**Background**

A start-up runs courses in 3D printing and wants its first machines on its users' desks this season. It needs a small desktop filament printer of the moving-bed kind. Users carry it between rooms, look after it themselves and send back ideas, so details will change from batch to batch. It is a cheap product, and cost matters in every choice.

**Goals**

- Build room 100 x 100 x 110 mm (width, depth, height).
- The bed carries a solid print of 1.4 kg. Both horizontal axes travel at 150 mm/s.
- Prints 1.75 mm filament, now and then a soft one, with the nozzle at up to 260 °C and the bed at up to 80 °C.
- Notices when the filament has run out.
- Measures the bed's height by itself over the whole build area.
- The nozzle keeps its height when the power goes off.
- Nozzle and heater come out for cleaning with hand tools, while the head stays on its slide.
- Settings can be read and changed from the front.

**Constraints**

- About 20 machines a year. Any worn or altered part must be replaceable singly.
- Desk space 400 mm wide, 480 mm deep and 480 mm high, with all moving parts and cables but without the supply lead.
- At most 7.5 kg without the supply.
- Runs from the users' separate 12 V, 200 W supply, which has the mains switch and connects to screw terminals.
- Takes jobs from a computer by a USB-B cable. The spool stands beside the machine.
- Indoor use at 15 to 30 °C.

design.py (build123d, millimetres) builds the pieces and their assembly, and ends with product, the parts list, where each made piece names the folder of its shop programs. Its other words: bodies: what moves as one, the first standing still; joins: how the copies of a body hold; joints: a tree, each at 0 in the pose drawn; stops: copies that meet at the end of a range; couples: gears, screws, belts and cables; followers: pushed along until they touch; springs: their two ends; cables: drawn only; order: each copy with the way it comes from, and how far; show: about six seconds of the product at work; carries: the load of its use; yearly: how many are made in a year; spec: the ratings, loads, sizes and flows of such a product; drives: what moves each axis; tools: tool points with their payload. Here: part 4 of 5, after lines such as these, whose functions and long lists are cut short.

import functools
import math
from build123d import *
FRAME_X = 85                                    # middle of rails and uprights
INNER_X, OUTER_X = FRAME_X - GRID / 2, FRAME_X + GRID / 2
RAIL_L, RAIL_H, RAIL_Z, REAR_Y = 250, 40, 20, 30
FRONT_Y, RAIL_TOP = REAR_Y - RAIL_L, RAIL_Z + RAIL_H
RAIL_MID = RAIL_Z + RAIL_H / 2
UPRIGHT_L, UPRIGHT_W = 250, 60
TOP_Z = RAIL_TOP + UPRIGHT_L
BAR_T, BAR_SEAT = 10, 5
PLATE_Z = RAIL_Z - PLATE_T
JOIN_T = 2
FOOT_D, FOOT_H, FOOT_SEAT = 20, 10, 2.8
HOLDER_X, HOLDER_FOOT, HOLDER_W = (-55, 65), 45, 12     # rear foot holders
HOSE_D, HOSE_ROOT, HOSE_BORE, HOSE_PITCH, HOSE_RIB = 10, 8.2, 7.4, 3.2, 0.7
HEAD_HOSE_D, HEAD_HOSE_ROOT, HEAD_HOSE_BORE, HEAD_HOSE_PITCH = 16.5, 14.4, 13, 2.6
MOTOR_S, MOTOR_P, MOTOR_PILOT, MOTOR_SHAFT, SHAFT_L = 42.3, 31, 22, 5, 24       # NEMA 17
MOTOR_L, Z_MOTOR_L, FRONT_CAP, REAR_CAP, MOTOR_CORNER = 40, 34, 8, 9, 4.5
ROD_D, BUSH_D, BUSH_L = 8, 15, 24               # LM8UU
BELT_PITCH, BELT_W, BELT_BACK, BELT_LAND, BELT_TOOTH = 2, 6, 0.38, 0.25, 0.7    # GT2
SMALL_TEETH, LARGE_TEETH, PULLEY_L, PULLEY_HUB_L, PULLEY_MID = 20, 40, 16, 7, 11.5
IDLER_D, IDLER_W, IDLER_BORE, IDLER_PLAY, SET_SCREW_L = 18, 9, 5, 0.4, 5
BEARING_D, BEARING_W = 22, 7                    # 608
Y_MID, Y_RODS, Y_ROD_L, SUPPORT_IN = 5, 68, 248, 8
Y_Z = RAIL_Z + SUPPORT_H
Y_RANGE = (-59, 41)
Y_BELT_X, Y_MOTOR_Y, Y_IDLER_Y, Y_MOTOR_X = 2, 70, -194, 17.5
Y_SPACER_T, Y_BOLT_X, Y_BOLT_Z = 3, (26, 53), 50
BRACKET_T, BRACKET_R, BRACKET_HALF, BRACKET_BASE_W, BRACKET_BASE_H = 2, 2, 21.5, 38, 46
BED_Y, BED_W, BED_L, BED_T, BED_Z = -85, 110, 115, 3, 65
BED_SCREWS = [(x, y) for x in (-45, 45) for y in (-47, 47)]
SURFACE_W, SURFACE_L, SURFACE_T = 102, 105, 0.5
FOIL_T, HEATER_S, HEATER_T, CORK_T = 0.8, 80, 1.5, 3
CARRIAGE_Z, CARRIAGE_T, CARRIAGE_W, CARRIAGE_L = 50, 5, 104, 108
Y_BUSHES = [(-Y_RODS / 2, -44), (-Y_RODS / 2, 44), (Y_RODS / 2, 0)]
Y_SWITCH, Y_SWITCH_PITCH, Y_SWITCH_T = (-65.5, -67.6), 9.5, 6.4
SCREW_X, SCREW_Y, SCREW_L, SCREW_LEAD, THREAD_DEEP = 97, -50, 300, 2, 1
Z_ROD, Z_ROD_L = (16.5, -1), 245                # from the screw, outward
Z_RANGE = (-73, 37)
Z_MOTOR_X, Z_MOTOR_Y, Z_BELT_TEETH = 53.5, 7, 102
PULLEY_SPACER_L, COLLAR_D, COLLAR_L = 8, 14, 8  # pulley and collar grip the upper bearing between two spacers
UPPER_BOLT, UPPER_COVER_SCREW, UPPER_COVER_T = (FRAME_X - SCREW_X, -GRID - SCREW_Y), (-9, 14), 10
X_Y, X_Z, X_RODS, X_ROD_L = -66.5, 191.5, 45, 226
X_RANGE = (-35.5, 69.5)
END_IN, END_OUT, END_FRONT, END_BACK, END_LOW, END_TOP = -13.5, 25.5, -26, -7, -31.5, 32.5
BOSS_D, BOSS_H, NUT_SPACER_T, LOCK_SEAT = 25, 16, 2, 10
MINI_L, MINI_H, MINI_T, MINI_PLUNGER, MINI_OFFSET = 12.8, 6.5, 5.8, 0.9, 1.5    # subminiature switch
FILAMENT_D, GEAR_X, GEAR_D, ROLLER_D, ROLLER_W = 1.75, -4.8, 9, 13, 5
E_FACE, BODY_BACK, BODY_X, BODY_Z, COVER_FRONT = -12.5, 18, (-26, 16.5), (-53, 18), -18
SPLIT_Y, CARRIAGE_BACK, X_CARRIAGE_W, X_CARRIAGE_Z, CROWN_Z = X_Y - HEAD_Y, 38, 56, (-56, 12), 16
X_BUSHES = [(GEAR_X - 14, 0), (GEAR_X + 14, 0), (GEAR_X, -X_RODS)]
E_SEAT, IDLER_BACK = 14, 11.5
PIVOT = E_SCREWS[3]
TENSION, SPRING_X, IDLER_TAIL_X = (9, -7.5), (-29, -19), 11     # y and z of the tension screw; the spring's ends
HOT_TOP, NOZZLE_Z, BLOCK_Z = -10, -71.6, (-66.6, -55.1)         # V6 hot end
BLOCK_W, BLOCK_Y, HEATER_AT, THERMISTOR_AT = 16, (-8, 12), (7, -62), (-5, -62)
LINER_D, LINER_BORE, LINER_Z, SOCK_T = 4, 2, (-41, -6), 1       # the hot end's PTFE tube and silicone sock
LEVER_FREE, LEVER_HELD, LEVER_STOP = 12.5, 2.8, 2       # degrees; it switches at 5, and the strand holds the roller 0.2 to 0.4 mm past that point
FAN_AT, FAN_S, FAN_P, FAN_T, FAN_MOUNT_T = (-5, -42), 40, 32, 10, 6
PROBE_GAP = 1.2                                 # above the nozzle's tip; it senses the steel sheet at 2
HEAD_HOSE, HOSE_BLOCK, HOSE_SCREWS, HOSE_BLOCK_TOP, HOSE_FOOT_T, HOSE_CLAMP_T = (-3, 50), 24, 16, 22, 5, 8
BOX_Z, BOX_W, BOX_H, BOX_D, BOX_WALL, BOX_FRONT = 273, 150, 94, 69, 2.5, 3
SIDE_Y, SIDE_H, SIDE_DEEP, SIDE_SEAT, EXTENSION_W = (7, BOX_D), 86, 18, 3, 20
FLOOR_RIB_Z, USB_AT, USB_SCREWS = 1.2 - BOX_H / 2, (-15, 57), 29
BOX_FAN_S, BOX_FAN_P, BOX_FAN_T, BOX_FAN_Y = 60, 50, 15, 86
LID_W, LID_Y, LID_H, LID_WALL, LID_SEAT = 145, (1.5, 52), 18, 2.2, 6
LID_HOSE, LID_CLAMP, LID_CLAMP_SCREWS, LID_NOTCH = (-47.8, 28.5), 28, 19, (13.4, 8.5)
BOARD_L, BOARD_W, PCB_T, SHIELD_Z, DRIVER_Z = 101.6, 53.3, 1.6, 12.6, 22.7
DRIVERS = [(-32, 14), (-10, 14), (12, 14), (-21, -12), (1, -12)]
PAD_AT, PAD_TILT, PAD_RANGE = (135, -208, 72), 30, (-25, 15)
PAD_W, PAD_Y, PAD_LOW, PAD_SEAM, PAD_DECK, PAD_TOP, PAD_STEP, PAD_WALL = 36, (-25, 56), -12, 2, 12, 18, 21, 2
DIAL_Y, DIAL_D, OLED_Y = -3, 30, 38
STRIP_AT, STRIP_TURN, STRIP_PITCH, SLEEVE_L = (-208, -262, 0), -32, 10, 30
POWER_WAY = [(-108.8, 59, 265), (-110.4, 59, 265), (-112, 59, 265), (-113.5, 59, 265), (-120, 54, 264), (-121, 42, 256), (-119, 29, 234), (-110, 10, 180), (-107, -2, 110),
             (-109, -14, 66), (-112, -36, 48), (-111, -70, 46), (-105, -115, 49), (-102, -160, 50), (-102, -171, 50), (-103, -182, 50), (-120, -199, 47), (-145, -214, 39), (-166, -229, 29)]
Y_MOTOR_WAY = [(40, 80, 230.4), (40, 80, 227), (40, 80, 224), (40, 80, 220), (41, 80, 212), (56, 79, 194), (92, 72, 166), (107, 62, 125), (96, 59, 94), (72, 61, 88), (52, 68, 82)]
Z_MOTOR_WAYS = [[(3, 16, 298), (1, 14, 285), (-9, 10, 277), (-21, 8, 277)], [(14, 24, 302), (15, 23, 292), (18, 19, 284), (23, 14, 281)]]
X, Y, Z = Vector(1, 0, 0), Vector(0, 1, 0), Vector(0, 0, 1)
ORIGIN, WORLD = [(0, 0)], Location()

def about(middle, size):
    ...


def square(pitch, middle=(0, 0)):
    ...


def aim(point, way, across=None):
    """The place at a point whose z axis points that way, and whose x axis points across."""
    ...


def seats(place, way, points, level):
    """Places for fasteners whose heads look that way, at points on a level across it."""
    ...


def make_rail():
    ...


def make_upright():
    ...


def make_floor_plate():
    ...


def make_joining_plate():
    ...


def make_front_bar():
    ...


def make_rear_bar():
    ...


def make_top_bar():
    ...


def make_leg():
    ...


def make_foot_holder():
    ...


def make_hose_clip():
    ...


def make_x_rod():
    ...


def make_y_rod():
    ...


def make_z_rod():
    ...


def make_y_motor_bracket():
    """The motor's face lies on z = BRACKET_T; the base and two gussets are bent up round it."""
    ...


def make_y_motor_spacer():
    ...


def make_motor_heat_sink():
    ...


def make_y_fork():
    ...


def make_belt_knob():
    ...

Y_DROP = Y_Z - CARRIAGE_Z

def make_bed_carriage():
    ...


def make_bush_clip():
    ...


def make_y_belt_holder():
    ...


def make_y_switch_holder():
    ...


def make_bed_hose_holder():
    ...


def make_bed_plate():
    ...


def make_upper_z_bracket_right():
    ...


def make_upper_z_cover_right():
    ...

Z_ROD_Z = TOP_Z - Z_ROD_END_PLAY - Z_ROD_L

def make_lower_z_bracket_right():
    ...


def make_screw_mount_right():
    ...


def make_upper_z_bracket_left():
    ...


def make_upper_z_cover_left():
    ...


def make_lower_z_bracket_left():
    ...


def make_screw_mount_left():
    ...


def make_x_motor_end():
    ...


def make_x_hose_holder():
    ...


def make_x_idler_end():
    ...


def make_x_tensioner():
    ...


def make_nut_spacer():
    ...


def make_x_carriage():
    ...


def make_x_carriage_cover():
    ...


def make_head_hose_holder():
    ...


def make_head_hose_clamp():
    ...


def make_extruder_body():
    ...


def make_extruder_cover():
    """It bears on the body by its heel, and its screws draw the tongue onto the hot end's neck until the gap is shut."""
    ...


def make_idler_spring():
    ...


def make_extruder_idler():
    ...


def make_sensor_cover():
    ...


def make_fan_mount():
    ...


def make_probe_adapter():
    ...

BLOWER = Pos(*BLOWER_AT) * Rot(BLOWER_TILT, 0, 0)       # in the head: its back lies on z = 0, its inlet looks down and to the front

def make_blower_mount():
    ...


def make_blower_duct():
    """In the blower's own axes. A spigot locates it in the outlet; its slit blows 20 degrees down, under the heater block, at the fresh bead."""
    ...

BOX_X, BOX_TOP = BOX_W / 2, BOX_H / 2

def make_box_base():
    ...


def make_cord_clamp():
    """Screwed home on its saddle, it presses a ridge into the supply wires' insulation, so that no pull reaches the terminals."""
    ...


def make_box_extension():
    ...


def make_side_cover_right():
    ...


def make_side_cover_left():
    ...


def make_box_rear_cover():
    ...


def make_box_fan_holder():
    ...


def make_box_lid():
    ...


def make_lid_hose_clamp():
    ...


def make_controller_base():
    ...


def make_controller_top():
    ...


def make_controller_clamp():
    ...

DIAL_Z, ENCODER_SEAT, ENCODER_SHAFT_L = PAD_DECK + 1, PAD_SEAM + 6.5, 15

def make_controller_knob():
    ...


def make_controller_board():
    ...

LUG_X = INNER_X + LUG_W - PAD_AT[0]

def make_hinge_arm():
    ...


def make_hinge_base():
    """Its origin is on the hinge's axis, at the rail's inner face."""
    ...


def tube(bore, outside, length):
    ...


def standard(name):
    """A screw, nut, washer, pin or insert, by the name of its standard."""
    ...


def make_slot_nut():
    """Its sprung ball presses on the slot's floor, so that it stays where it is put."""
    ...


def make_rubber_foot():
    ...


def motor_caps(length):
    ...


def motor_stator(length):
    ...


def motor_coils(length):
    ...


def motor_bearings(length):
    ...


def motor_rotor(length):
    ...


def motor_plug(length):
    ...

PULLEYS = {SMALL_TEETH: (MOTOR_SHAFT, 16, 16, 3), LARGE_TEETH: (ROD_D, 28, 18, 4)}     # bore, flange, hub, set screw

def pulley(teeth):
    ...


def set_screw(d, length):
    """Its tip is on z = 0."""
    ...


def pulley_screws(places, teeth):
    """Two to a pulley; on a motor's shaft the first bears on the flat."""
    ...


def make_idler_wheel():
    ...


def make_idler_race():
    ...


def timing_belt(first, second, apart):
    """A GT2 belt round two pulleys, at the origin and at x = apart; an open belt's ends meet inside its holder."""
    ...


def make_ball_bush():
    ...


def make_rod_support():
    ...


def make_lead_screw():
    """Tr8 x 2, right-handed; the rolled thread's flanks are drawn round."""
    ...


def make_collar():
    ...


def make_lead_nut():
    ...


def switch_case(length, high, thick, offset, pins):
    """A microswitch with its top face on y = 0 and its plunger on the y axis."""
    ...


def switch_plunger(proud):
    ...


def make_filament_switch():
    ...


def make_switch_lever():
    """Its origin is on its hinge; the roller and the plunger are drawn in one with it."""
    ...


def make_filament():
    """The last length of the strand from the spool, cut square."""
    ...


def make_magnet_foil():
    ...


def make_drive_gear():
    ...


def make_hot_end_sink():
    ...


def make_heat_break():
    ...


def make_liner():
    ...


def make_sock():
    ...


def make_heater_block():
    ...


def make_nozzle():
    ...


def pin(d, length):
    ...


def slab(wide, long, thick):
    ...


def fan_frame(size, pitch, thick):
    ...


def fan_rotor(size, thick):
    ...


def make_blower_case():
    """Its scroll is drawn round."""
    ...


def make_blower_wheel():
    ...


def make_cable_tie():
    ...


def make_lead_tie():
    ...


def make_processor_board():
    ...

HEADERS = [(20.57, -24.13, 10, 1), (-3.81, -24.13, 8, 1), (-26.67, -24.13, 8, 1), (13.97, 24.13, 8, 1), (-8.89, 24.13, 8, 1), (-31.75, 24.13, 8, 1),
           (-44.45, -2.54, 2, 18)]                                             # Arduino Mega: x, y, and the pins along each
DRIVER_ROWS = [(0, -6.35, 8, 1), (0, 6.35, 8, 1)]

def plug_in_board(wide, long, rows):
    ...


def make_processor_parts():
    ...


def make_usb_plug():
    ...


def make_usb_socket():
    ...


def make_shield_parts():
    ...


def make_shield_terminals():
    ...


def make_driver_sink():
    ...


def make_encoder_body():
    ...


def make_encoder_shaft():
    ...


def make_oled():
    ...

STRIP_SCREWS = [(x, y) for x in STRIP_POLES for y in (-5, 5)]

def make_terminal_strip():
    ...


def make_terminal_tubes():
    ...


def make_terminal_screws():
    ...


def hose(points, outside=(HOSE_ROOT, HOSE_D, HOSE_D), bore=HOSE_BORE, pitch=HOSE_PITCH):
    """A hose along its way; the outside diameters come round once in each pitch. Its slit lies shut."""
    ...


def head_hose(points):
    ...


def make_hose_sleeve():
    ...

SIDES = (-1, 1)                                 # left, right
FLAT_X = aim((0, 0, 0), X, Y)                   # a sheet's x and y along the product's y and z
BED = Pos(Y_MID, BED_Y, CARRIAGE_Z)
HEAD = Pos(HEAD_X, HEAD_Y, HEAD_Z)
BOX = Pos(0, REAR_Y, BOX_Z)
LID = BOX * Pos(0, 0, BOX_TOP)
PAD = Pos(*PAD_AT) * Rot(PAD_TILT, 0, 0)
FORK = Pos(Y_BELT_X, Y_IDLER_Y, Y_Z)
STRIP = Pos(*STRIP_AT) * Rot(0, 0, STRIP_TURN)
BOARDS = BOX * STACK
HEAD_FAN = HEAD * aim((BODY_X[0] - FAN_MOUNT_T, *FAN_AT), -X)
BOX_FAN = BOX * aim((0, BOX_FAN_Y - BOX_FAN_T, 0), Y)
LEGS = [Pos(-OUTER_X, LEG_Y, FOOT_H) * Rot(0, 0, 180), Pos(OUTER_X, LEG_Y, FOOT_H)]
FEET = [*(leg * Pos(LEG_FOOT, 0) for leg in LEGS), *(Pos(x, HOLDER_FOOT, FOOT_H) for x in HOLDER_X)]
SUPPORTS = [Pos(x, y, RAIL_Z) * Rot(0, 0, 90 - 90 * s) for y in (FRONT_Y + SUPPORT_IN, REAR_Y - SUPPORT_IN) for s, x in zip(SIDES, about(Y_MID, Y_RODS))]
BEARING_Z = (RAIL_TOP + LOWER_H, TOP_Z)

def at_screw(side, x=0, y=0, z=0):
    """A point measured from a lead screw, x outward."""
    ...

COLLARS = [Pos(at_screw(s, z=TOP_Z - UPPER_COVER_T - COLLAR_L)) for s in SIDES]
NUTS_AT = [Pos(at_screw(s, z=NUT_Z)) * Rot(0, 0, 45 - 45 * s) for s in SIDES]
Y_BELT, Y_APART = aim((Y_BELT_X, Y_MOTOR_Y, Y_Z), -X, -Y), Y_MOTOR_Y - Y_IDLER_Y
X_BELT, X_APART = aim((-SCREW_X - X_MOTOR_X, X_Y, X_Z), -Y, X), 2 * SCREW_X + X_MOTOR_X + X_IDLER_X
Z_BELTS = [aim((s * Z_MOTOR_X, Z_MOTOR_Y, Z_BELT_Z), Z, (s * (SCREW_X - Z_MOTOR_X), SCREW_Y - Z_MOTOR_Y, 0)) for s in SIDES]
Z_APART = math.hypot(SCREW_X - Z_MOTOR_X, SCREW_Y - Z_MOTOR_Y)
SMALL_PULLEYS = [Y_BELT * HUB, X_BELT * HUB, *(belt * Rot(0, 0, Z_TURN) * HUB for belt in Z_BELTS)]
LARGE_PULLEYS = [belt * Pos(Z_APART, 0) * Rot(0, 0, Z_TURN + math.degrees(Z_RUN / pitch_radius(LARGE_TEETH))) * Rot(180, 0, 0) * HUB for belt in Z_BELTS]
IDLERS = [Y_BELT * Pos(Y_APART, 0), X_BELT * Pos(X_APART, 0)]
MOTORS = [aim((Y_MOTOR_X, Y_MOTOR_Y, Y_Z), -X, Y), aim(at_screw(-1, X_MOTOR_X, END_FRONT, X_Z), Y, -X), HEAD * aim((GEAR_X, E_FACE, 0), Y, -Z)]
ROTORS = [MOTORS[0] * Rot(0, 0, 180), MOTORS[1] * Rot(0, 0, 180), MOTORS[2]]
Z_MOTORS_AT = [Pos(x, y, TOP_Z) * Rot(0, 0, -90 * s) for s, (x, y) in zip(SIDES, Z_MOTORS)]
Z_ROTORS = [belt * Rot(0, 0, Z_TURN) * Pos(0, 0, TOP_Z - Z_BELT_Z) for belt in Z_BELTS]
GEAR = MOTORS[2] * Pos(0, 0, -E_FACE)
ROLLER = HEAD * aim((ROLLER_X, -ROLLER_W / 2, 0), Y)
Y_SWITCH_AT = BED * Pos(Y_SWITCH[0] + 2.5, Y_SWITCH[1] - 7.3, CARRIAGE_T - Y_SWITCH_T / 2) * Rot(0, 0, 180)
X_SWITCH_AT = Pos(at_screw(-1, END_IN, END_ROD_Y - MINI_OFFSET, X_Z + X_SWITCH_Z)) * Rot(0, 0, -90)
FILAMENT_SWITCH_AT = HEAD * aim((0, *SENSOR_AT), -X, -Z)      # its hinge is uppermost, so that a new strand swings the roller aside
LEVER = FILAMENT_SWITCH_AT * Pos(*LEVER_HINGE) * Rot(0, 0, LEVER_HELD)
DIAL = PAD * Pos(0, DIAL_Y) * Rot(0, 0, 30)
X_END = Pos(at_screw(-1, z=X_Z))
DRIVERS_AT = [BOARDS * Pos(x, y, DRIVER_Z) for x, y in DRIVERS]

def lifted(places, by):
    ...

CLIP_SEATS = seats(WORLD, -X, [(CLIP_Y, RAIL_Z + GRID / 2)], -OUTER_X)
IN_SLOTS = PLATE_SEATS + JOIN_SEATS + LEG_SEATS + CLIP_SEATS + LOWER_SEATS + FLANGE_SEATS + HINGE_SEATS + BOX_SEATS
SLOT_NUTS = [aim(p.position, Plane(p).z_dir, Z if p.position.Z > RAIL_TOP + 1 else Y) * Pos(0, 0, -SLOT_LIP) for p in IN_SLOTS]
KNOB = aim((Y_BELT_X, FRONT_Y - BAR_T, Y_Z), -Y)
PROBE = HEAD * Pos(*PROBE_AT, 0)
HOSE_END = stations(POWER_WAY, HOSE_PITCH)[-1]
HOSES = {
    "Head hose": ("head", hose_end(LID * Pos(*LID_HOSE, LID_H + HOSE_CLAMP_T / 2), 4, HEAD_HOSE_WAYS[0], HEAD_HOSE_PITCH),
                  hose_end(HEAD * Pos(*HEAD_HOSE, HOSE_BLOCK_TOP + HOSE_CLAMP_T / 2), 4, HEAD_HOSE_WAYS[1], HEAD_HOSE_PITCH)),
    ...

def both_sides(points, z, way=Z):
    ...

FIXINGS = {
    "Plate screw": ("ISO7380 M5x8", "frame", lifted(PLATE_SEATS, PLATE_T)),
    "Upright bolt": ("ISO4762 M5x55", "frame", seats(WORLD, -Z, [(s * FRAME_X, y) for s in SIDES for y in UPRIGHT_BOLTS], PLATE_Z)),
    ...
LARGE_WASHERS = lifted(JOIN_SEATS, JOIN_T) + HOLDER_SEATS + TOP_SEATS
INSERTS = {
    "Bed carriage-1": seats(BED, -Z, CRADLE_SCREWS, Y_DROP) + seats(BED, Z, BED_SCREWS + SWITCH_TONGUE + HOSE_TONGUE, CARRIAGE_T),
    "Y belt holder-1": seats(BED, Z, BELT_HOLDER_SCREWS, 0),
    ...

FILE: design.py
INSERT_HOSTS = [host for host, places in INSERTS.items() for _ in places]


def each(places, piece):
    return [place * piece for place in places]


def fitted(name):
    kind, _, places = FIXINGS[name]
    return each(places, standard(kind))


if __name__ == "__main__":
    assembly = Compound(children=[
        *each([Pos(s * FRAME_X, FRONT_Y, RAIL_MID) for s in SIDES], make_rail()),  # Rail
        *each([Pos(s * FRAME_X, 0, RAIL_TOP) for s in SIDES], make_upright()),  # Upright
        *each([Pos(0, FRONT_Y, PLATE_Z), Pos(0, REAR_Y, RAIL_Z) * Rot(180, 0, 0)], make_floor_plate()),  # Floor plate
        *each([Pos(x, 0) * FLAT_X for x in (-INNER_X, INNER_X - JOIN_T)], make_joining_plate()),  # Joining plate
        Pos(0, FRONT_Y, RAIL_MID) * make_front_bar(),  # Front bar-1
        Pos(0, REAR_Y, RAIL_MID) * make_rear_bar(),  # Rear bar-1
        Pos(0, 0, TOP_Z) * make_top_bar(),  # Top bar-1
        *each(LEGS, make_leg()),  # Leg
        *each([Pos(x, 0, FOOT_H) for x in HOLDER_X], make_foot_holder()),  # Foot holder
        *each(FEET, make_rubber_foot()),  # Rubber foot
        Pos(CLIP_SEATS[0].position) * make_hose_clip(),  # Hose clip-1
        *each(SLOT_NUTS, make_slot_nut()),  # Slot nut
        *each(LARGE_WASHERS, tube(5.3, 15, 1)),  # Large washer
        *each(SUPPORTS, make_rod_support()),  # Rod support
        *each([p * aim((-5, 0, 28.3), -X) for p in SUPPORTS], standard("ISO4762 M4x12")),  # Rod support screw
        *each([aim((x, FRONT_Y + (RAIL_L - Y_ROD_L) / 2, Y_Z), Y) for x in about(Y_MID, Y_RODS)], make_y_rod()),  # Y rod
        Pos(Y_MOTOR_X - BRACKET_T, Y_MOTOR_Y, Y_Z) * FLAT_X * make_y_motor_bracket(),  # Y motor bracket-1
        Pos(0, REAR_Y + BAR_T, Y_BOLT_Z) * make_y_motor_spacer(),  # Y motor spacer-1
        FORK * make_y_fork(),  # Y fork-1
        KNOB * make_belt_knob(),  # Belt knob-1
        Y_BELT * timing_belt(SMALL_TEETH, SMALL_TEETH, Y_APART),  # Y belt-1
        BED * make_bed_carriage(),  # Bed carriage-1
        *each([BED * Pos(x, y, Y_DROP) for x, y in Y_BUSHES], make_bush_clip()),  # Bush clip
        *each([BED * aim((x, y, Y_DROP), Y) for x, y in Y_BUSHES], make_ball_bush()),  # Y bush
        BED * make_y_belt_holder(),  # Y belt holder-1
        BED * Pos(0, 0, CARRIAGE_T) * make_y_switch_holder(),  # Y switch holder-1
        BED * Pos(0, 0, CARRIAGE_T) * make_bed_hose_holder(),  # Bed hose holder-1
        Y_SWITCH_AT * switch_case(19.8, 10.2, Y_SWITCH_T, 2.5, 6.4),  # Y switch-1
        Y_SWITCH_AT * switch_plunger(1.6),  # Y switch plunger-1
        *each(seats(BED, Z, BED_SCREWS, CARRIAGE_T), tube(3.2, 7, BED_Z - CARRIAGE_Z - CARRIAGE_T)),  # Bed spacer
        Pos(Y_MID, BED_Y, BED_Z) * make_bed_plate(),  # Bed plate-1
        Pos(Y_MID, BED_Y, BED_Z + BED_T) * make_magnet_foil(),  # Magnet foil-1
        Pos(Y_MID, BED_Y, BED_Z + BED_T + FOIL_T) * slab(SURFACE_W, SURFACE_L, SURFACE_T),  # Print surface-1
        Pos(Y_MID, BED_Y, BED_Z - HEATER_T) * slab(HEATER_S, HEATER_S, HEATER_T),  # Bed heater-1
        Pos(Y_MID, BED_Y, BED_Z - HEATER_T - CORK_T) * slab(HEATER_S, HEATER_S, CORK_T),  # Bed insulation-1
        Pos(at_screw(-1, z=RAIL_TOP)) * make_lower_z_bracket_left(),  # Lower Z bracket left-1
        Pos(at_screw(1, z=RAIL_TOP)) * make_lower_z_bracket_right(),  # Lower Z bracket right-1
        Pos(at_screw(-1, z=BEARING_Z[0])) * make_screw_mount_left(),  # Screw mount left-1
        Pos(at_screw(1, z=BEARING_Z[0])) * make_screw_mount_right(),  # Screw mount right-1
        Pos(at_screw(-1, z=TOP_Z)) * make_upper_z_bracket_left(),  # Upper Z bracket left-1
        Pos(at_screw(1, z=TOP_Z)) * make_upper_z_bracket_right(),  # Upper Z bracket right-1
        Pos(at_screw(-1, z=TOP_Z)) * make_upper_z_cover_left(),  # Upper Z cover left-1
        Pos(at_screw(1, z=TOP_Z)) * make_upper_z_cover_right(),  # Upper Z cover right-1
        *each(both_sides([Z_ROD], Z_ROD_Z), make_z_rod()),  # Z rod
        *each(both_sides(ORIGIN, BEARING_Z[0]), make_lead_screw()),  # Lead screw
        *each([p for z in BEARING_Z for p in both_sides(ORIGIN, z)], tube(12.9, BEARING_D, BEARING_W)),  # Screw bearing outer
        *each([p for z in BEARING_Z for p in both_sides(ORIGIN, z)], tube(ROD_D, 12.5, BEARING_W)),  # Screw bearing inner
        *each(both_sides(ORIGIN, TOP_Z + BEARING_W), tube(8.2, 12, PULLEY_SPACER_L)),  # Pulley spacer
        *each(lifted(COLLARS, COLLAR_L), tube(8.2, 12, UPPER_COVER_T)),  # Collar spacer
        *each(COLLARS, make_collar()),  # Collar
        *each([p * aim((ROD_D / 2, 0, COLLAR_L / 2), X) for p in COLLARS], set_screw(4, 3)),  # Collar screw
        *each(LARGE_PULLEYS, pulley(LARGE_TEETH)),  # Large pulley
        *pulley_screws(LARGE_PULLEYS, LARGE_TEETH),  # Large pulley screw
        *each(SMALL_PULLEYS, pulley(SMALL_TEETH)),  # Small pulley
        *pulley_screws(SMALL_PULLEYS, SMALL_TEETH),  # Small pulley screw
        *each(Z_BELTS, timing_belt(SMALL_TEETH, LARGE_TEETH, Z_APART)),  # Z belt
        IDLERS[0] * make_idler_wheel(),  # Y idler-1
        IDLERS[0] * make_idler_race(),  # Y idler race-1
        IDLERS[1] * make_idler_wheel(),  # X idler-1
        IDLERS[1] * make_idler_race(),  # X idler race-1
        *each(MOTORS, motor_caps(MOTOR_L)),  # Motor caps
        *each(MOTORS, motor_stator(MOTOR_L)),  # Motor stator
        *each(MOTORS, motor_coils(MOTOR_L)),  # Motor coils
        *each(MOTORS, motor_bearings(MOTOR_L)),  # Motor bearings
        *each(MOTORS, motor_plug(MOTOR_L)),  # Motor plug
        *each(ROTORS, motor_rotor(MOTOR_L)),  # Motor rotor
        *each(Z_MOTORS_AT, motor_caps(Z_MOTOR_L)),  # Z motor caps
        *each(Z_MOTORS_AT, motor_stator(Z_MOTOR_L)),  # Z motor stator
        *each(Z_MOTORS_AT, motor_coils(Z_MOTOR_L)),  # Z motor coils
        *each(Z_MOTORS_AT, motor_bearings(Z_MOTOR_L)),  # Z motor bearings
        *each(Z_MOTORS_AT, motor_plug(Z_MOTOR_L)),  # Z motor plug
        *each(Z_ROTORS, motor_rotor(Z_MOTOR_L)),  # Z motor rotor
        *each([motor * Pos(0, 0, -MOTOR_L) * Rot(-90, 0, 0) for motor in (MOTORS[0] * Rot(0, 0, 180), MOTORS[1])], make_motor_heat_sink()),  # Motor heat sink
        X_END * make_x_motor_end(),  # X motor end-1
        X_END * make_x_hose_holder(),  # X hose holder-1
        Pos(at_screw(1, z=X_Z)) * make_x_idler_end(),  # X idler end-1
        Pos(at_screw(1, z=X_Z)) * make_x_tensioner(),  # X tensioner-1
        *each([p for z in (END_TOP - BUSH_L / 2, END_LOW + BUSH_L / 2) for p in both_sides([Z_ROD], X_Z + z)], make_ball_bush()),  # Z bush
        *each(lifted(NUTS_AT, -NUT_SPACER_T), make_nut_spacer()),  # Nut spacer
        *each(NUTS_AT, make_lead_nut()),  # Lead nut
        *each([aim((-X_ROD_L / 2, X_Y, z), X) for z in about(X_Z, X_RODS)], make_x_rod()),  # X rod
        X_BELT * timing_belt(SMALL_TEETH, SMALL_TEETH, X_APART),  # X belt-1
        X_SWITCH_AT * switch_case(MINI_L, MINI_H, MINI_T, -MINI_OFFSET, 3.5),  # X switch-1
        X_SWITCH_AT * switch_plunger(MINI_PLUNGER),  # X switch plunger-1
        HEAD * make_x_carriage(),  # X carriage-1
        HEAD * make_x_carriage_cover(),  # X carriage cover-1
        *each([HEAD * aim((x, SPLIT_Y, z), X) for x, z in X_BUSHES], make_ball_bush()),  # X bush
        HEAD * make_cable_tie(),  # Cable tie-1
        HEAD * make_lead_tie(),  # Lead tie-1
        HEAD * make_head_hose_holder(),  # Head hose holder-1
        HEAD * Pos(*HEAD_HOSE, HOSE_BLOCK_TOP) * Rot(0, 0, 180) * make_head_hose_clamp(),  # Head hose clamp-1
        HEAD * make_extruder_body(),  # Extruder body-1
        HEAD * make_extruder_cover(),  # Extruder cover-1
        HEAD * make_extruder_idler(),  # Extruder idler-1
        HEAD * aim((PIVOT[0], E_FACE, PIVOT[1]), Y) * tube(3.2, 5, IDLER_BACK - E_FACE),  # Idler sleeve-1
        HEAD * aim((SPRING_X[0], *TENSION), X) * make_idler_spring(),  # Idler spring-1
        ROLLER * tube(7.3, ROLLER_D, ROLLER_W),  # Roller outer-1
        ROLLER * tube(4, 6.9, ROLLER_W),  # Roller inner-1
        GEAR * make_drive_gear(),  # Drive gear-1
        GEAR * aim((MOTOR_SHAFT / 2 - 0.5, 0, -5.5), X) * set_screw(3, 2.5),  # Drive gear screw-1
        HEAD * make_filament(),  # Filament-1
        HEAD * make_sensor_cover(),  # Sensor cover-1
        FILAMENT_SWITCH_AT * make_filament_switch(),  # Filament switch-1
        LEVER * make_switch_lever(),  # Filament switch lever-1
        HEAD * make_hot_end_sink(),  # Hot end sink-1
        HEAD * make_heat_break(),  # Heat break-1
        HEAD * make_liner(),  # Hot end liner-1
        HEAD * make_heater_block(),  # Heater block-1
        HEAD * make_sock(),  # Heater sock-1
        HEAD * make_nozzle(),  # Nozzle-1
        HEAD * aim((-10, *HEATER_AT), X) * pin(6, 20),  # Heater cartridge-1
        HEAD * aim((-8, *THERMISTOR_AT), X) * pin(3, 15),  # Thermistor-1
        HEAD * make_fan_mount(),  # Fan mount-1
        HEAD_FAN * fan_frame(FAN_S, FAN_P, FAN_T),  # Head fan-1
        HEAD_FAN * fan_rotor(FAN_S, FAN_T),  # Head fan rotor-1
        HEAD * make_probe_adapter(),  # Probe adapter-1
        PROBE * Pos(0, 0, NOZZLE_Z + PROBE_GAP) * pin(8, 35),  # Probe-1
        HEAD * make_blower_mount(),  # Blower mount-1
        HEAD * BLOWER * make_blower_case(),  # Blower-1
        HEAD * BLOWER * make_blower_wheel(),  # Blower wheel-1
        HEAD * BLOWER * make_blower_duct(),  # Blower duct-1
        BOX * make_box_base(),  # Box base-1
        BOX * make_cord_clamp(),  # Cord clamp-1
        BOX * Pos(-BOX_X, 0) * make_box_extension(),  # Box extension-1
        BOX * Pos(-BOX_X - EXTENSION_W, 0) * make_side_cover_left(),  # Side cover left-1
        BOX * Pos(BOX_X, 0) * make_side_cover_right(),  # Side cover right-1
        BOX * make_box_rear_cover(),  # Box rear cover-1
        BOX * make_box_fan_holder(),  # Box fan holder-1
        BOX_FAN * fan_frame(BOX_FAN_S, BOX_FAN_P, BOX_FAN_T),  # Box fan-1
        BOX_FAN * fan_rotor(BOX_FAN_S, BOX_FAN_T),  # Box fan rotor-1
        LID * make_box_lid(),  # Box lid-1
        LID * Pos(*LID_HOSE, LID_H) * make_lid_hose_clamp(),  # Lid hose clamp-1
        BOARDS * make_processor_board(),  # Processor board-1
        BOARDS * make_processor_parts(),  # Processor parts-1
        BOARDS * make_usb_plug(),  # USB plug-1
        BOX * Pos(*USB_AT, BOX_WALL - BOX_TOP) * make_usb_socket(),  # USB socket-1
        BOARDS * Pos(0, 0, SHIELD_Z) * plug_in_board(BOARD_L, 60.5, HEADERS),  # Driver shield-1
        BOARDS * make_shield_parts(),  # Shield sockets-1
        BOARDS * make_shield_terminals(),  # Shield terminals-1
        *each(DRIVERS_AT, plug_in_board(20.3, 15.2, DRIVER_ROWS)),  # Stepper driver
        *each(lifted(DRIVERS_AT, PCB_T), make_driver_sink()),  # Driver sink
        Pos(INNER_X, *PAD_AT[1:]) * make_hinge_base(),  # Hinge base-1
        PAD * make_hinge_arm(),  # Hinge arm-1
        PAD * make_controller_base(),  # Controller base-1
        PAD * make_controller_top(),  # Controller top-1
        PAD * make_controller_clamp(),  # Controller clamp-1
        PAD * Pos(0, 0, PAD_SEAM - PCB_T) * make_controller_board(),  # Controller board-1
        PAD * make_oled(),  # OLED-1
        PAD * Pos(0, DIAL_Y) * make_encoder_body(),  # Encoder-1
        DIAL * make_encoder_shaft(),  # Encoder shaft-1
        DIAL * Pos(0, 0, DIAL_Z) * make_controller_knob(),  # Controller knob-1
        STRIP * make_terminal_strip(),  # Terminal strip-1
        STRIP * make_terminal_tubes(),  # Terminal tubes-1
        STRIP * make_terminal_screws(),  # Terminal screws-1
        WORLD * hose(POWER_WAY),  # Power hose-1
        Location(HOSE_END) * make_hose_sleeve(),  # Hose sleeve-1
        WORLD * hose(Y_MOTOR_WAY),  # Y motor hose-1
        WORLD * hose(Z_MOTOR_WAYS[0]),  # Z motor hose left-1
        WORLD * hose(Z_MOTOR_WAYS[1]),  # Z motor hose right-1
        WORLD * head_hose(HOSES["Head hose"][1]),  # Head hose near end-1
        WORLD * head_hose(HOSES["Head hose"][2]),  # Head hose far end-1
        WORLD * hose(HOSES["X motor hose"][1]),  # X motor hose near end-1
        WORLD * hose(HOSES["X motor hose"][2]),  # X motor hose far end-1
        WORLD * hose(HOSES["Bed hose"][1]),  # Bed hose near end-1
        WORLD * hose(HOSES["Bed hose"][2]),  # Bed hose far end-1
        WORLD * hose(HOSES["Controller hose"][1]),  # Controller hose near end-1
        WORLD * hose(HOSES["Controller hose"][2]),  # Controller hose far end-1
        *each([p for places in INSERTS.values() for p in places], standard("INSERT M3x4")),  # Insert
        *fitted("Plate screw"),  # Plate screw
        *fitted("Upright bolt"),  # Upright bolt
        *fitted("Joining screw"),  # Joining screw
        *fitted("Leg screw"),  # Leg screw
        *fitted("Foot screw"),  # Foot screw
        *fitted("Foot insert"),  # Foot insert
        *fitted("Holder bolt"),  # Holder bolt
        *fitted("Holder nut"),  # Holder nut
        *fitted("Clip screw"),  # Clip screw
        *fitted("Front bar screw"),  # Front bar screw
        *fitted("Rear bar screw"),  # Rear bar screw
        *fitted("Support screw"),  # Support screw
        *fitted("Support nut"),  # Support nut
        *fitted("Y motor washer"),  # Y motor washer
        *fitted("Y motor screw"),  # Y motor screw
        *fitted("Y bracket bolt"),  # Y bracket bolt
        *fitted("Y bracket nut"),  # Y bracket nut
        *fitted("Y idler bolt"),  # Y idler bolt

        *fitted("Y idler washer"),  # Y idler washer
        *fitted("Y idler nut"),  # Y idler nut
        *fitted("Belt stud"),  # Belt stud
        *fitted("Knob nut"),  # Knob nut
        *fitted("Lower bracket bolt"),  # Lower bracket bolt
        *fitted("Lower bracket screw"),  # Lower bracket screw
        *fitted("Mount screw"),  # Mount screw
        *fitted("Upper bracket screw"),  # Upper bracket screw
        *fitted("Upper cover screw"),  # Upper cover screw
        *fitted("Under cover screw"),  # Under cover screw
        *fitted("Top bolt"),  # Top bolt
        *fitted("Z motor washer"),  # Z motor washer
        *fitted("Z motor screw"),  # Z motor screw
        *fitted("Box bolt"),  # Box bolt
        *fitted("Board screw"),  # Board screw
        *fitted("Cord clamp screw"),  # Cord clamp screw
        *fitted("USB socket screw"),  # USB socket screw
        *fitted("Left cover screw"),  # Left cover screw
        *fitted("Right cover screw"),  # Right cover screw
        *fitted("Rear cover screw"),  # Rear cover screw
        *fitted("Fan hanger screw"),  # Fan hanger screw
        *fitted("Box fan screw"),  # Box fan screw
        *fitted("Lid screw"),  # Lid screw
        *fitted("Lid clamp screw"),  # Lid clamp screw
        *fitted("Hinge screw"),  # Hinge screw
        *fitted("Bush clip screw"),  # Bush clip screw
        *fitted("Belt holder screw"),  # Belt holder screw
        *fitted("Tongue screw"),  # Tongue screw
        *fitted("Y switch washer"),  # Y switch washer
        *fitted("Y switch screw"),  # Y switch screw
        *fitted("Y switch nut"),  # Y switch nut
        *fitted("Bed screw"),  # Bed screw
        *fitted("Lead nut screw"),  # Lead nut screw
        *fitted("Lead nut lock"),  # Lead nut lock
        *fitted("Bush washer"),  # Bush washer
        *fitted("Bush screw"),  # Bush screw
        *fitted("X hose screw"),  # X hose screw
        *fitted("X motor screw"),  # X motor screw
        *fitted("Tensioner screw"),  # Tensioner screw
        *fitted("Tensioner nut"),  # Tensioner nut
        *fitted("X idler pin"),  # X idler pin
        *fitted("Crown screw"),  # Crown screw
        *fitted("Crown nut"),  # Crown nut
        *fitted("Upper body screw"),  # Upper body screw
        *fitted("Lower body screw"),  # Lower body screw
        *fitted("Cover screw"),  # Cover screw
        *fitted("Blower foot screw"),  # Blower foot screw
        *fitted("Extruder motor screw"),  # Extruder motor screw
        *fitted("Sensor cover screw"),  # Sensor cover screw
        *fitted("Upper fan screw"),  # Upper fan screw
        *fitted("Lower fan screw"),  # Lower fan screw
        *fitted("Adapter screw"),  # Adapter screw
        *fitted("Probe nut"),  # Probe nut
        *fitted("Blower washer"),  # Blower washer
        *fitted("Blower screw"),  # Blower screw
        *fitted("Hose clamp screw"),  # Hose clamp screw
        *fitted("Tension screw"),  # Tension screw
        *fitted("Roller pin"),  # Roller pin
        *fitted("Controller board screw"),  # Controller board screw
        *fitted("Controller screw"),  # Controller screw
        *fitted("Controller clamp screw"),  # Controller clamp screw
        *fitted("Dial nut"),  # Dial nut
        *fitted("Dial screw"),  # Dial screw
        *fitted("Arm screw"),  # Arm screw
        *fitted("Pivot washer"),  # Pivot washer
        *fitted("Pivot screw"),  # Pivot screw
        *fitted("Pivot nut"),  # Pivot nut
    ])


# ---------------------------------------------------------------- the product
def every(name, *numbers):
    """Names of copies: those numbered, or all of a fastener."""
    return [f"{name}-{k}" for k in numbers or range(1, len(FIXINGS[name][2]) + 1)]


def one(*names):
    return [f"{name}-1" for name in names]


def inserts_in(*hosts):
    return [f"Insert-{k}" for k, host in enumerate(INSERT_HOSTS, 1) if host in hosts]


def body(name, copies):
    hoses = [f"{hose} far end-1" for hose, (on, _, _) in HOSES.items() if on == name]
    return [*copies, *inserts_in(*copies), *hoses, *(c for fixing, (_, on, _) in FIXINGS.items() if on == name for c in every(fixing))]


def motor(number, kind="Motor"):
    return [f"{kind} {part}-{number}" for part in ("caps", "stator", "coils", "bearings", "plug")]


def small_pulley(number, kind="Small pulley"):
    return [f"{kind}-{number}", *every(f"{kind} screw", 2 * number - 1, 2 * number)]


def large_pulley(number):
    return small_pulley(number, "Large pulley")


def spot(place, *offset):
    return [round(c, 3) for c in (place * Pos(*offset)).position] if offset else [round(c, 3) for c in place.position]


def axis_of(place):
    return [round(c, 4) for c in Plane(place).z_dir]


def hinge(name, on, place, **more):
    return {"name": name, "type": "hinge", "on": on, "moves": name, "at": spot(place), "axis": axis_of(place), **more}


def slide(name, on, moves, place, way, travel):
    return {"name": name, "type": "slide", "on": on, "moves": moves, "at": spot(place), "axis": list(way), "range": list(travel)}


def made(material, finish, *names):
    return {name: {"folder": name.lower().replace(" ", "_"), "material": material, "finish": finish} for name in names}


def unit(name, parts):
    """The pieces of one bought unit: material, finish, grams and, where it has them, threads."""
    return {piece: {"bought": name, **dict(zip(("material", "finish", "grams", "threads"), facts))} for piece, facts in parts.items()}


def thread(male, d, pitch, start, end):
    return {"male": male, "d": d, "pitch": pitch, "from": list(start), "to": list(end)}


def motor_unit(kind, length, winding, torque, stator, coils, rotor):
    return unit(f"hybrid stepper motor NEMA 17, {length} long, 1.8 degrees, {winding}, {torque} N m, with a 6-pin socket", {
        f"{kind} caps": ("die-cast aluminium", "aluminium", 48, [thread(False, 3, 0.5, (*p, 0), (*p, -4.5)) for p in square(MOTOR_P)]),
        f"{kind} stator": ("laminated steel", "black paint", stator), f"{kind} coils": ("copper", "copper", coils),
        f"{kind} bearings": ("bearing steel", "ground steel", 10), f"{kind} plug": ("pa6", "white plastic", 1), f"{kind} rotor": ("steel", "ground steel", rotor)})


PITCHES = {3: 0.5, 4: 0.7}


def set_screw_facts(d, length):
    return "steel 45H", "black steel", round(d * d * length / 200, 1), [thread(True, d, PITCHES[d], (0, 0, 0), (0, 0, length))]


def pulley_unit(kind, teeth, grams):
    bore, _, hub, screw = PULLEYS[teeth]
    tapped = [thread(False, screw, PITCHES[screw], way * (bore / 2) + Z * (PULLEY_HUB_L / 2), way * (hub / 2) + Z * (PULLEY_HUB_L / 2)) for way in (X, Y)]
    return unit(f"GT2 pulley of {teeth} teeth, bore {bore}, with two set screws", {kind: ("aluminium 6061", "aluminium", grams, tapped), f"{kind} screw": set_screw_facts(screw, SET_SCREW_L)})


def hose_length(d, finish, points):
    length = round(Edge.make_spline([Vector(p) for p in points]).length)
    return {"bought": f"slit corrugated hose {d}, a length of {length}", "material": "PP", "finish": finish, "grams": round(length * d / 650, 1), "flexible": True}


BLACK = "#2a2a2c plastic"
HOSE_KINDS = {name: (HEAD_HOSE_D, "clear") if name == "Head hose" else (HOSE_D, "black plastic") for name in HOSES}
BRIGHT = ("Joining screw", "Support screw", "Upper bracket screw", "Y bracket bolt", "Hinge screw", "Upper fan screw", "Lower fan screw", "Blower screw", "Controller screw", "Pivot screw",
          "Crown screw", "Crown nut", "Hose clamp screw")
PIECES = {
    **made("aluminium 6063-T6", "black anodised", "Rail", "Upright"),
    **made("aluminium 6063-T6", "aluminium", "Motor heat sink"),
    **made("aluminium 5052-H32", "aluminium", "Bed plate"),
    **made("mild steel S235", "black paint", "Floor plate", "Joining plate", "Y motor bracket"),
    **made("hardened shaft steel", "ground steel", "X rod", "Y rod", "Z rod"),
    **made("PETG", BLACK, "Front bar", "Rear bar", "Leg", "Foot holder", "Hose clip", "Y motor spacer", "Y fork", "Belt knob", "Lower Z bracket left", "Lower Z bracket right",
           "Screw mount left", "Screw mount right", "Upper Z bracket left", "Upper Z bracket right", "Upper Z cover left", "Upper Z cover right", "Nut spacer", "Box base", "Cord clamp", "Box extension",
           "Side cover left", "Side cover right", "Box rear cover", "Box fan holder", "Box lid", "Lid hose clamp", "Hinge base", "Hinge arm", "Controller base", "Controller top",
           "Controller clamp", "Controller knob", "Top bar"),
    **made("ASA", BLACK, "Bed carriage", "Bush clip", "Y belt holder", "Y switch holder", "Bed hose holder", "X motor end", "X hose holder", "X idler end", "X tensioner", "X carriage", "X carriage cover",
           "Head hose holder", "Head hose clamp", "Extruder body", "Extruder cover", "Extruder idler", "Sensor cover", "Fan mount", "Probe adapter", "Blower mount", "Blower duct"),
    **made("FR4", "green", "Controller board"),
    **made("spring steel", "steel", "Idler spring"),
    **{name: {"bought": kind, **({"finish": "zinc steel"} if name in BRIGHT else {})} for name, (kind, _, _) in FIXINGS.items()},
    "Insert": {"bought": "INSERT M3x4"},
    "Screw bearing outer": {"bought": "BEARING 608"}, "Screw bearing inner": {"bought": "BEARING 608"},
    "Roller outer": {"bought": "BEARING 624"}, "Roller inner": {"bought": "BEARING 624"},
    **motor_unit("Motor", MOTOR_L, "1.7 A, 1.6 ohm", 0.42, 115, 40, 66), **motor_unit("Z motor", Z_MOTOR_L, "1.3 A, 2.4 ohm", 0.26, 85, 30, 48),
    **pulley_unit("Small pulley", SMALL_TEETH, 6), **pulley_unit("Large pulley", LARGE_TEETH, 15),
    **unit("slot nut with sprung ball for profile 20, slot 6, M5, 12 long, steel", {"Slot nut": ("mild steel", "zinc steel", 2.7, [thread(False, 5, 0.8, (0, 0, 1.3), (0, 0, -3.1))])}),
    **unit("large washer M5, 15 x 1, zinc steel", {"Large washer": ("zinc steel", "zinc steel", 1.2)}),
    **unit("rubber foot 20 x 10, screw hole M4, 9 kg", {"Rubber foot": ("rubber", "black rubber", 3.4)}),
    **unit("shaft support SK8 with clamp screw", {"Rod support": ("aluminium", "aluminium", 21, [thread(False, 4, 0.7, (0.6, 0, 28.3), (9, 0, 28.3))]),
                                                 "Rod support screw": ("steel", "black steel", 2, [thread(True, 4, 0.7, (0, 0, -5.6), (0, 0, -12))])}),
    **{name: {"bought": "LM8UU linear ball bush, 8 x 15 x 24", "material": "bearing steel", "finish": "ground steel", "grams": 16} for name in ("X bush", "Y bush", "Z bush")},
    **unit("lead screw Tr8 x 2, 300 long, with flanged brass nut", {"Lead screw": ("stainless steel 304", "stainless steel", 88), "Lead nut": ("brass", "brass", 14)}),
    **{name: {"bought": f"timing belt round-tooth 2 mm, 6 wide, {kind}", "material": "rubber", "finish": "black rubber", "grams": grams, "flexible": True} for name, kind, grams in (
        ("X belt", "open, 516 long", 3.9), ("Y belt", "open, 568 long", 4.2), ("Z belt", f"endless, {Z_BELT_TEETH * BELT_PITCH} long, {Z_BELT_TEETH} teeth", 1.5))},
    **unit("idler pulley GT2, 20 teeth, on ball bearings, bore 5", {"Y idler": ("aluminium", "aluminium", 3), "Y idler race": ("bearing steel", "ground steel", 1.5)}),
    **unit("idler pulley GT2, 20 teeth, on ball bearings, bore 5", {"X idler": ("aluminium", "aluminium", 3), "X idler race": ("bearing steel", "ground steel", 1.5)}),
    **unit("spacer sleeve 8.2 x 12 x 8, aluminium", {"Pulley spacer": ("aluminium", "aluminium", 1.3)}),
    **unit("spacer sleeve 8.2 x 12 x 10, aluminium", {"Collar spacer": ("aluminium", "aluminium", 1.6)}),
    **unit("shaft collar 8 x 14 x 8 with set screw M4", {"Collar": ("aluminium", "aluminium", 2.1, [thread(False, 4, 0.7, (ROD_D / 2, 0, COLLAR_L / 2), (COLLAR_D / 2, 0, COLLAR_L / 2))]),
                                                        "Collar screw": set_screw_facts(4, 3)}),
    **unit("spacer sleeve 3.2 x 5 x 24, steel", {"Idler sleeve": ("steel", "zinc steel", 2.2)}),
    **unit("spacer sleeve 3.2 x 7 x 10, aluminium", {"Bed spacer": ("aluminium", "aluminium", 0.8)}),
    **unit("coated spring-steel print sheet 102 x 105", {"Print surface": ("spring steel", "#7c78b4 paint", 35)}),
    **unit("self-adhesive magnet foil 102 x 105 x 0.8, holding force 25 N, to 120 C", {"Magnet foil": ("ferrite magnet", "black rubber", 30)}),
    **unit("silicone heater mat 80 x 80, 12 V 60 W, with 100 k thermistor and thermal fuse", {"Bed heater": ("silicone", "#b5482c rubber", 16)}),
    **unit("self-adhesive cork insulation 80 x 80 x 3", {"Bed insulation": ("cork", "cork", 4)}),
    **unit("KW11 microswitch 20 x 10 x 6.4 with pin plunger, 5 A", {"Y switch": ("pbt", "black plastic", 1.6), "Y switch plunger": ("pbt", "red plastic", 0.05)}),
    **unit("D2F microswitch 12.8 x 6.5 x 5.8 with pin plunger, 1 A", {"X switch": ("pbt", "black plastic", 0.5), "X switch plunger": ("pbt", "red plastic", 0.02)}),
    **unit("D2F-FL2 light microswitch 12.8 x 6.5 x 5.8 with roller lever, 1 A", {"Filament switch": ("pbt", "black plastic", 0.45), "Filament switch lever": ("stainless steel 304", "stainless steel", 0.2)}),
    **unit("hobbed drive gear 9 x 11, bore 5, with set screw", {"Drive gear": ("hardened steel", "steel", 3.6, [thread(False, 3, 0.5, (2.5, 0, -5.5), (GEAR_D / 2, 0, -5.5))]),
                                                               "Drive gear screw": set_screw_facts(3, 2.5)}),
    **unit("V6 hot end for 1.75 filament, 0.4 nozzle, heater 12 V 30 W, 100 k thermistor", {
        "Hot end sink": ("aluminium", "aluminium", 18), "Heat break": ("stainless steel 304", "stainless steel", 4), "Heater block": ("aluminium", "aluminium", 7),
        "Nozzle": ("brass", "brass", 2.5), "Heater cartridge": ("stainless steel 304", "stainless steel", 2.5), "Thermistor": ("copper", "stainless steel", 0.6)}),
    **unit(f"PTFE tube {LINER_D} x {LINER_BORE}, {LINER_Z[1] - LINER_Z[0]} long, its mouth countersunk", {"Hot end liner": ("PTFE", "white plastic", 0.7)}),
    **unit("silicone sock for a V6 heater block, to 300 C", {"Heater sock": ("silicone", "#2c55b8 rubber", 1.2)}),
    **unit("fan 4010 with brushless motor, 12 V 1 W", {"Head fan": ("pbt, glass-filled", "black plastic", 9.9), "Head fan rotor": ("pbt, glass-filled", "black plastic", 6.8)}),
    **unit("fan 6015 with brushless motor, 12 V 1.8 W", {"Box fan": ("pbt, glass-filled", "black plastic", 24), "Box fan rotor": ("pbt, glass-filled", "black plastic", 16)}),
    **unit("radial fan 5015 with brushless motor, 12 V 1.8 W", {"Blower": ("pbt, glass-filled", "black plastic", 14), "Blower wheel": ("pbt, glass-filled", "black plastic", 11)}),
    **unit("inductive levelling probe M8 x 1 x 35, 2 mm on steel, 5 V", {"Probe": ("brass", "nickel", 10, [thread(True, 8, 1, (0, 0, 2), (0, 0, 35))])}),
    **unit("nylon cable tie, 2.5 wide", {"Cable tie": ("pa6", "black plastic", 0.3)}),
    **unit("nylon cable tie, 2.5 wide, cut short", {"Lead tie": ("pa6", "black plastic", 0.2)}),
    **unit("Arduino Mega 2560 processor board", {"Processor board": ("FR4", "#1d5f8f plastic", 18), "Processor parts": ("pbt", "black plastic", 19)}),
    **unit("angled USB-B plug, moulded on the panel socket's lead", {"USB plug": ("pvc", "black plastic", 4)}),
    **unit("USB-B panel socket with a lead of 100", {"USB socket": ("pvc", "black plastic", 10, [thread(False, 3, 0.5, (x, 0, 0), (x, 0, 7)) for x in about(0, USB_SCREWS)])}),
    **unit("RAMPS 1.4 driver shield, 12 V, fused at 5 A and 11 A", {"Driver shield": ("FR4", "#b3261e plastic", 22), "Shield sockets": ("pbt", "black plastic", 32), "Shield terminals": ("pa6", "green plastic", 14)}),
    **unit("A4988 stepper driver module, 2 A, with heat sink", {"Stepper driver": ("FR4", "green plastic", 1.6), "Driver sink": ("aluminium", "aluminium", 0.9)}),
    **unit("OLED module 0.96 inch, I2C, 5 V, on a 4-pin socket", {"OLED": ("FR4 and glass", "#1a1a22 plastic", 4)}),
    **unit("EC11 rotary encoder with push switch, 20 detents, D shaft 6", {"Encoder": ("zinc", "zinc steel", 3), "Encoder shaft": ("aluminium", "aluminium", 1.2)}),
    **unit("screw terminal strip of 4 poles, pitch 10, 32 A", {
        "Terminal strip": ("pa6", "white plastic", 6), "Terminal tubes": ("brass", "brass", 7, [thread(False, 3, 0.5, (*p, 5.4), (*p, 6.7)) for p in STRIP_SCREWS]),
        "Terminal screws": ("zinc steel", "zinc steel", 3, [thread(True, 3, 0.5, (*p, 5.4), (*p, 10)) for p in STRIP_SCREWS])}),
    **{name: hose_length(HOSE_D, "black plastic", points) for name, points in (
        ("Power hose", POWER_WAY), ("Y motor hose", Y_MOTOR_WAY), ("Z motor hose left", Z_MOTOR_WAYS[0]), ("Z motor hose right", Z_MOTOR_WAYS[1]))},
    **{f"{name} {end} end": hose_length(*HOSE_KINDS[name], points) for name, (_, *ways) in HOSES.items() for end, points in zip(("near", "far"), ways)},
    "Hose sleeve": {"bought": f"heat-shrink sleeve 12, {SLEEVE_L} long", "material": "PE", "finish": "black rubber", "grams": 0.5, "flexible": True},
    "Filament": {"bought": "filament 1.75, PLA", "material": "PLA", "finish": "black plastic", "grams": 0.3},
}

SIDE_NAMES = ((1, "left"), (2, "right"))
HOT_END = one("Hot end sink", "Heat break", "Heater block", "Nozzle", "Heater cartridge", "Thermistor")
BODIES = {
    "frame": one("Rail"),
    "bed": body("bed", [*one("Bed carriage", "Y belt holder", "Y switch holder", "Bed hose holder", "Y switch", "Bed plate", "Magnet foil", "Print surface", "Bed heater", "Bed insulation"),
                        *every("Bush clip", 1, 2, 3), *every("Y bush", 1, 2, 3), *every("Bed spacer", 1, 2, 3, 4)]),
    "gantry": body("gantry", [*one("X motor end", "X hose holder", "X idler end", "X tensioner", "X belt", "X switch", "X idler race"), *motor(2), "Motor heat sink-2",
                              *every("Z bush", 1, 2, 3, 4), *every("Nut spacer", 1, 2), *every("Lead nut", 1, 2), *every("X rod", 1, 2)]),
    "head": body("head", [*one("X carriage", "X carriage cover", "Cable tie", "Lead tie", "Head hose holder", "Head hose clamp", "Extruder body", "Extruder cover", "Idler sleeve", "Idler spring", "Sensor cover",
                               "Filament switch", "Hot end liner", "Heater sock", "Fan mount", "Head fan", "Probe adapter", "Probe", "Blower mount", "Blower", "Blower duct"), *HOT_END, *motor(3), *every("X bush", 1, 2, 3)]),
    "idler": body("idler", one("Extruder idler", "Roller inner")),
    "controller": body("controller", one("Hinge arm", "Controller base", "Controller top", "Controller clamp", "Controller board", "OLED", "Encoder")),
    "y rotor": ["Motor rotor-1", *small_pulley(1)], "x rotor": ["Motor rotor-2", *small_pulley(2)], "extruder": ["Motor rotor-3", *one("Drive gear", "Drive gear screw")],
    **{f"z rotor {side}": [f"Z motor rotor-{k}", *small_pulley(k + 2)] for k, side in SIDE_NAMES},
    **{f"z screw {side}": [f"{name}-{k}" for name in ("Lead screw", "Collar", "Collar screw", "Collar spacer", "Pulley spacer")] + large_pulley(k) + every("Screw bearing inner", k, k + 2)
       for k, side in SIDE_NAMES},
    "y idler": one("Y idler"), "x idler": one("X idler"), "roller": one("Roller outer"), "filament": one("Filament"), "dial": body("dial", one("Encoder shaft", "Controller knob")),
    "head fan": one("Head fan rotor"), "box fan": one("Box fan rotor"), "blower": one("Blower wheel"), "x plunger": one("X switch plunger"), "y plunger": one("Y switch plunger"),
    "filament lever": one("Filament switch lever"),
}

JOINS = [
    # The knurled inserts are melted in
    *([f"Insert-{k}", host, "press"] for k, host in enumerate(INSERT_HOSTS, 1)),
    *([insert, host, "press"] for insert, host in zip(every("Foot insert"), every("Leg", 1, 2) + every("Foot holder", 1, 2))),
    *([f"Rod support-{k}", f"Y rod-{2 - k % 2}", "clamp"] for k in (1, 2, 3, 4)),
    # The lower bearings' inner rings are a push fit, and float on the screws
    *([f"Screw bearing inner-{k}", f"Lead screw-{k}", "press"] for k in (1, 2)),
    *([rod, end, "press"] for rod in every("X rod", 1, 2) for end in one("X motor end", "X idler end")),
    *([f"Z rod-{k}", f"{seat} {side}-1", "press"] for k, side in SIDE_NAMES for seat in ("Screw mount", "Upper Z cover")),
    *([f"Motor heat sink-{k}", f"Motor caps-{k}", "glue"] for k in (1, 2)),
    *([*one(a, b), how] for a, b, how in (
        ("Print surface", "Magnet foil", "magnet"), ("Magnet foil", "Bed plate", "glue"), ("Bed heater", "Bed plate", "glue"), ("Bed insulation", "Bed heater", "glue"),
        ("X switch", "X motor end", "glue"), ("Hot end sink", "Extruder cover", "clamp"), ("X idler pin", "X tensioner", "press"), ("Roller pin", "Extruder idler", "press"),
        ("Cable tie", "X carriage", "tie"), ("Lead tie", "Head hose holder", "tie"), ("OLED", "Controller board", "solder"), ("Encoder", "Controller board", "solder"), ("Processor parts", "Processor board", "solder"))),
    # Plugs and pin headers are held by their sprung contacts, the sleeve is shrunk on and the sock is stretched on
    *([*one(a, b), "press"] for a, b in (("Driver shield", "Processor parts"), ("USB plug", "Processor parts"), ("Hose sleeve", "Power hose"), ("Heater sock", "Heater block"))),
    *([f"Stepper driver-{k}", "Shield sockets-1", "press"] for k in range(1, len(DRIVERS) + 1)),
]

JOINTS = [
    slide("y", "frame", "bed", BED, Y, Y_RANGE), slide("z", "frame", "gantry", Pos(0, SCREW_Y, X_Z), Z, Z_RANGE), slide("x", "gantry", "head", HEAD * Pos(0, SPLIT_Y), X, X_RANGE),
    hinge("extruder", "head", MOTORS[2]), hinge("y rotor", "frame", MOTORS[0]), hinge("x rotor", "gantry", MOTORS[1]),
    hinge("y idler", "frame", IDLERS[0]), hinge("x idler", "gantry", IDLERS[1] * Rot(180, 0, 0)),
    *(hinge(f"z rotor {side}", "frame", place) for side, place in zip(("left", "right"), Z_MOTORS_AT)),
    *(hinge(f"z screw {side}", "frame", place) for side, place in zip(("left", "right"), both_sides(ORIGIN, BEARING_Z[1]))),
    hinge("idler", "head", HEAD * aim((PIVOT[0], 0, PIVOT[1]), -Y), range=[0, 1]),       # its give in use; it swings wide open only with its tension screw out
    hinge("roller", "idler", ROLLER),
    {**slide("filament", "head", "filament", HEAD, Z, (-5, 90)), "comes_out": True},
    hinge("controller", "frame", PAD * aim((LUG_X, 0, 0), X), range=list(PAD_RANGE), holds_by=one("Hinge base", "Hinge arm")),
    hinge("dial", "controller", PAD * Pos(0, DIAL_Y, ENCODER_SEAT), holds_by=one("Encoder", "Encoder shaft")),
    hinge("head fan", "head", HEAD_FAN), hinge("box fan", "frame", BOX_FAN), hinge("blower", "head", HEAD * BLOWER),
    slide("x plunger", "gantry", "x plunger", X_SWITCH_AT, -X, (0, 0.7)), slide("y plunger", "bed", "y plunger", Y_SWITCH_AT, Y, (0, 1)),
    hinge("filament lever", "head", LEVER, range=[round(LEVER_STOP - LEVER_HELD, 1), LEVER_FREE - LEVER_HELD]),
]
BELT_RATIO = 360 / (SMALL_TEETH * BELT_PITCH)
COUPLES = [
    # The X and Y belts are open: their ends lie in ribbed slots and travel with the head and the bed. They are drawn as loops that lie still
    {"follows": "y rotor", "drive": "y", "ratio": BELT_RATIO, "between": ["Small pulley-1", "Y belt holder-1"], "belt": "Y belt-1"},
    {"follows": "x rotor", "drive": "x", "ratio": BELT_RATIO, "between": ["Small pulley-2", "X carriage-1"], "belt": "X belt-1"},
    {"follows": "filament", "drive": "extruder", "between": one("Filament", "Drive gear"), "friction": True},
    {"follows": "roller", "drive": "filament", "between": one("Roller outer", "Filament"), "friction": True},
    {"follows": "y idler", "drive": "y rotor", "ratio": 1, "between": ["Y idler-1", "Small pulley-1"], "belt": "Y belt-1"},
    {"follows": "x idler", "drive": "x rotor", "ratio": 1, "between": ["X idler-1", "Small pulley-2"], "belt": "X belt-1"},
    # Nothing links the two Z motors but the controller, which steps them together
    *({"follows": f"z screw {side}", "drive": "z", "ratio": -360 / SCREW_LEAD, "between": [f"Lead screw-{k}", f"Lead nut-{k}"], "unit": True} for k, side in SIDE_NAMES),
    *({"follows": f"z rotor {side}", "drive": f"z screw {side}", "ratio": LARGE_TEETH / SMALL_TEETH, "between": [f"Small pulley-{k + 2}", f"Large pulley-{k}"], "belt": f"Z belt-{k}"} for k, side in SIDE_NAMES),
]
# At 1.4 A the long motors hold 0.24 N m, which is 38 N on a 20-tooth pulley; running torque is half of that.
# At 0.6 A the Z motors hold 0.085 N m and take 0.9 W, so they stay 10 K above the room on their printed bar. Through 2:1 and Tr8 x 2 at 25 % each gives 133 N:
# if the nozzle meets the bed they stall, with 88 MPa in the heat break, which yields at 215.
DRIVES = [
    {"joint": "y", "by": ["Motor stator-1", "Motor rotor-1"], "rated": 19, "peak": 38, "speed": 150},
    {"joint": "x", "by": ["Motor stator-2", "Motor rotor-2"], "rated": 19, "peak": 38, "speed": 150},
    *({"joint": "z", "by": [f"Z motor stator-{k}", f"Z motor rotor-{k}"], "rated": 66, "peak": 133, "speed": 8} for k in (1, 2)),
    {"joint": "extruder", "by": ["Motor stator-3", "Motor rotor-3"], "rated": 0.12, "peak": 0.24, "speed": 480},
    {"joint": "head fan", "by": one("Head fan", "Head fan rotor"), "rated": 0.0005, "peak": 0.001, "speed": 36000},
    {"joint": "box fan", "by": one("Box fan", "Box fan rotor"), "rated": 0.002, "peak": 0.004, "speed": 24000},
    {"joint": "blower", "by": one("Blower", "Blower wheel"), "rated": 0.001, "peak": 0.002, "speed": 30000},
]


def put(copies, way=Z, travel=60):
    """One step; a printed piece gets its inserts first."""
    copies = [copies] if isinstance(copies, str) else copies
    step = {"put": copies, "from": list(way), "travel": travel}
    if copies[0] in INSERTS:
        return aside(f"{copies[0]} with inserts", [{"put": copies}, *along_axes(inserts_in(copies[0]), INSERTS[copies[0]], 10)], way, travel)
    return [step]


def aside(name, steps, way=Z, travel=60):
    return [{"group": name, "steps": steps}, {"put": ["@" + name], "from": list(way), "travel": travel}]


def along_axes(copies, places, travel):
    ways = {}
    for copy, place in zip(copies, places):
        ways.setdefault(tuple(c + 0.0 for c in axis_of(place)), []).append(copy)
    return [{"put": some, "from": list(way), "travel": travel} for way, some in ways.items()]


def fix(*names, only=()):
    """Fasteners go in along their own axes."""
    steps = []
    for name in names:
        kind, _, places = FIXINGS[name]
        length = float(kind.partition("x")[2] or 0)
        steps += along_axes(every(name, *only), [places[k - 1] for k in only] or places, length + 5 if length > 1 else 35)
    return steps


def washers(*numbers):
    return along_axes(every("Large washer", *numbers), [LARGE_WASHERS[k - 1] for k in numbers], 15)


def slot_nuts(upright):
    return [f"Slot nut-{k}" for k, p in enumerate(IN_SLOTS, 1) if (p.position.Z > RAIL_TOP + 1) == upright]


def threaded(copy):
    """Belts and hoses bend as they are threaded in."""
    return [{"put": [copy], "in_place": "threaded"}]


def with_pulley(k, way):
    return [*put([*motor(k), f"Motor rotor-{k}"]), *put(small_pulley(k), way, 30)]


def bearing(k):
    return put([f"Screw bearing outer-{k}", f"Screw bearing inner-{k}"], -Z, 15)


FRAME_ORDER = [
    *put(every("Rail", 1, 2)), *put(slot_nuts(False), -Y, RAIL_L), *put(every("Floor plate", 1, 2), -Z), *fix("Plate screw"),
    *put(every("Upright", 1, 2)), *fix("Upright bolt"), *put(slot_nuts(True), Z, UPRIGHT_L),
    *put("Joining plate-1", X, 20), *put("Joining plate-2", -X, 20), *washers(1, 2, 3, 4, 5, 6), *fix("Joining screw"),
    *put("Leg-1", -X), *put("Leg-2", X), *fix("Leg screw"), *put("Hose clip-1", -X), *fix("Clip screw"),
]
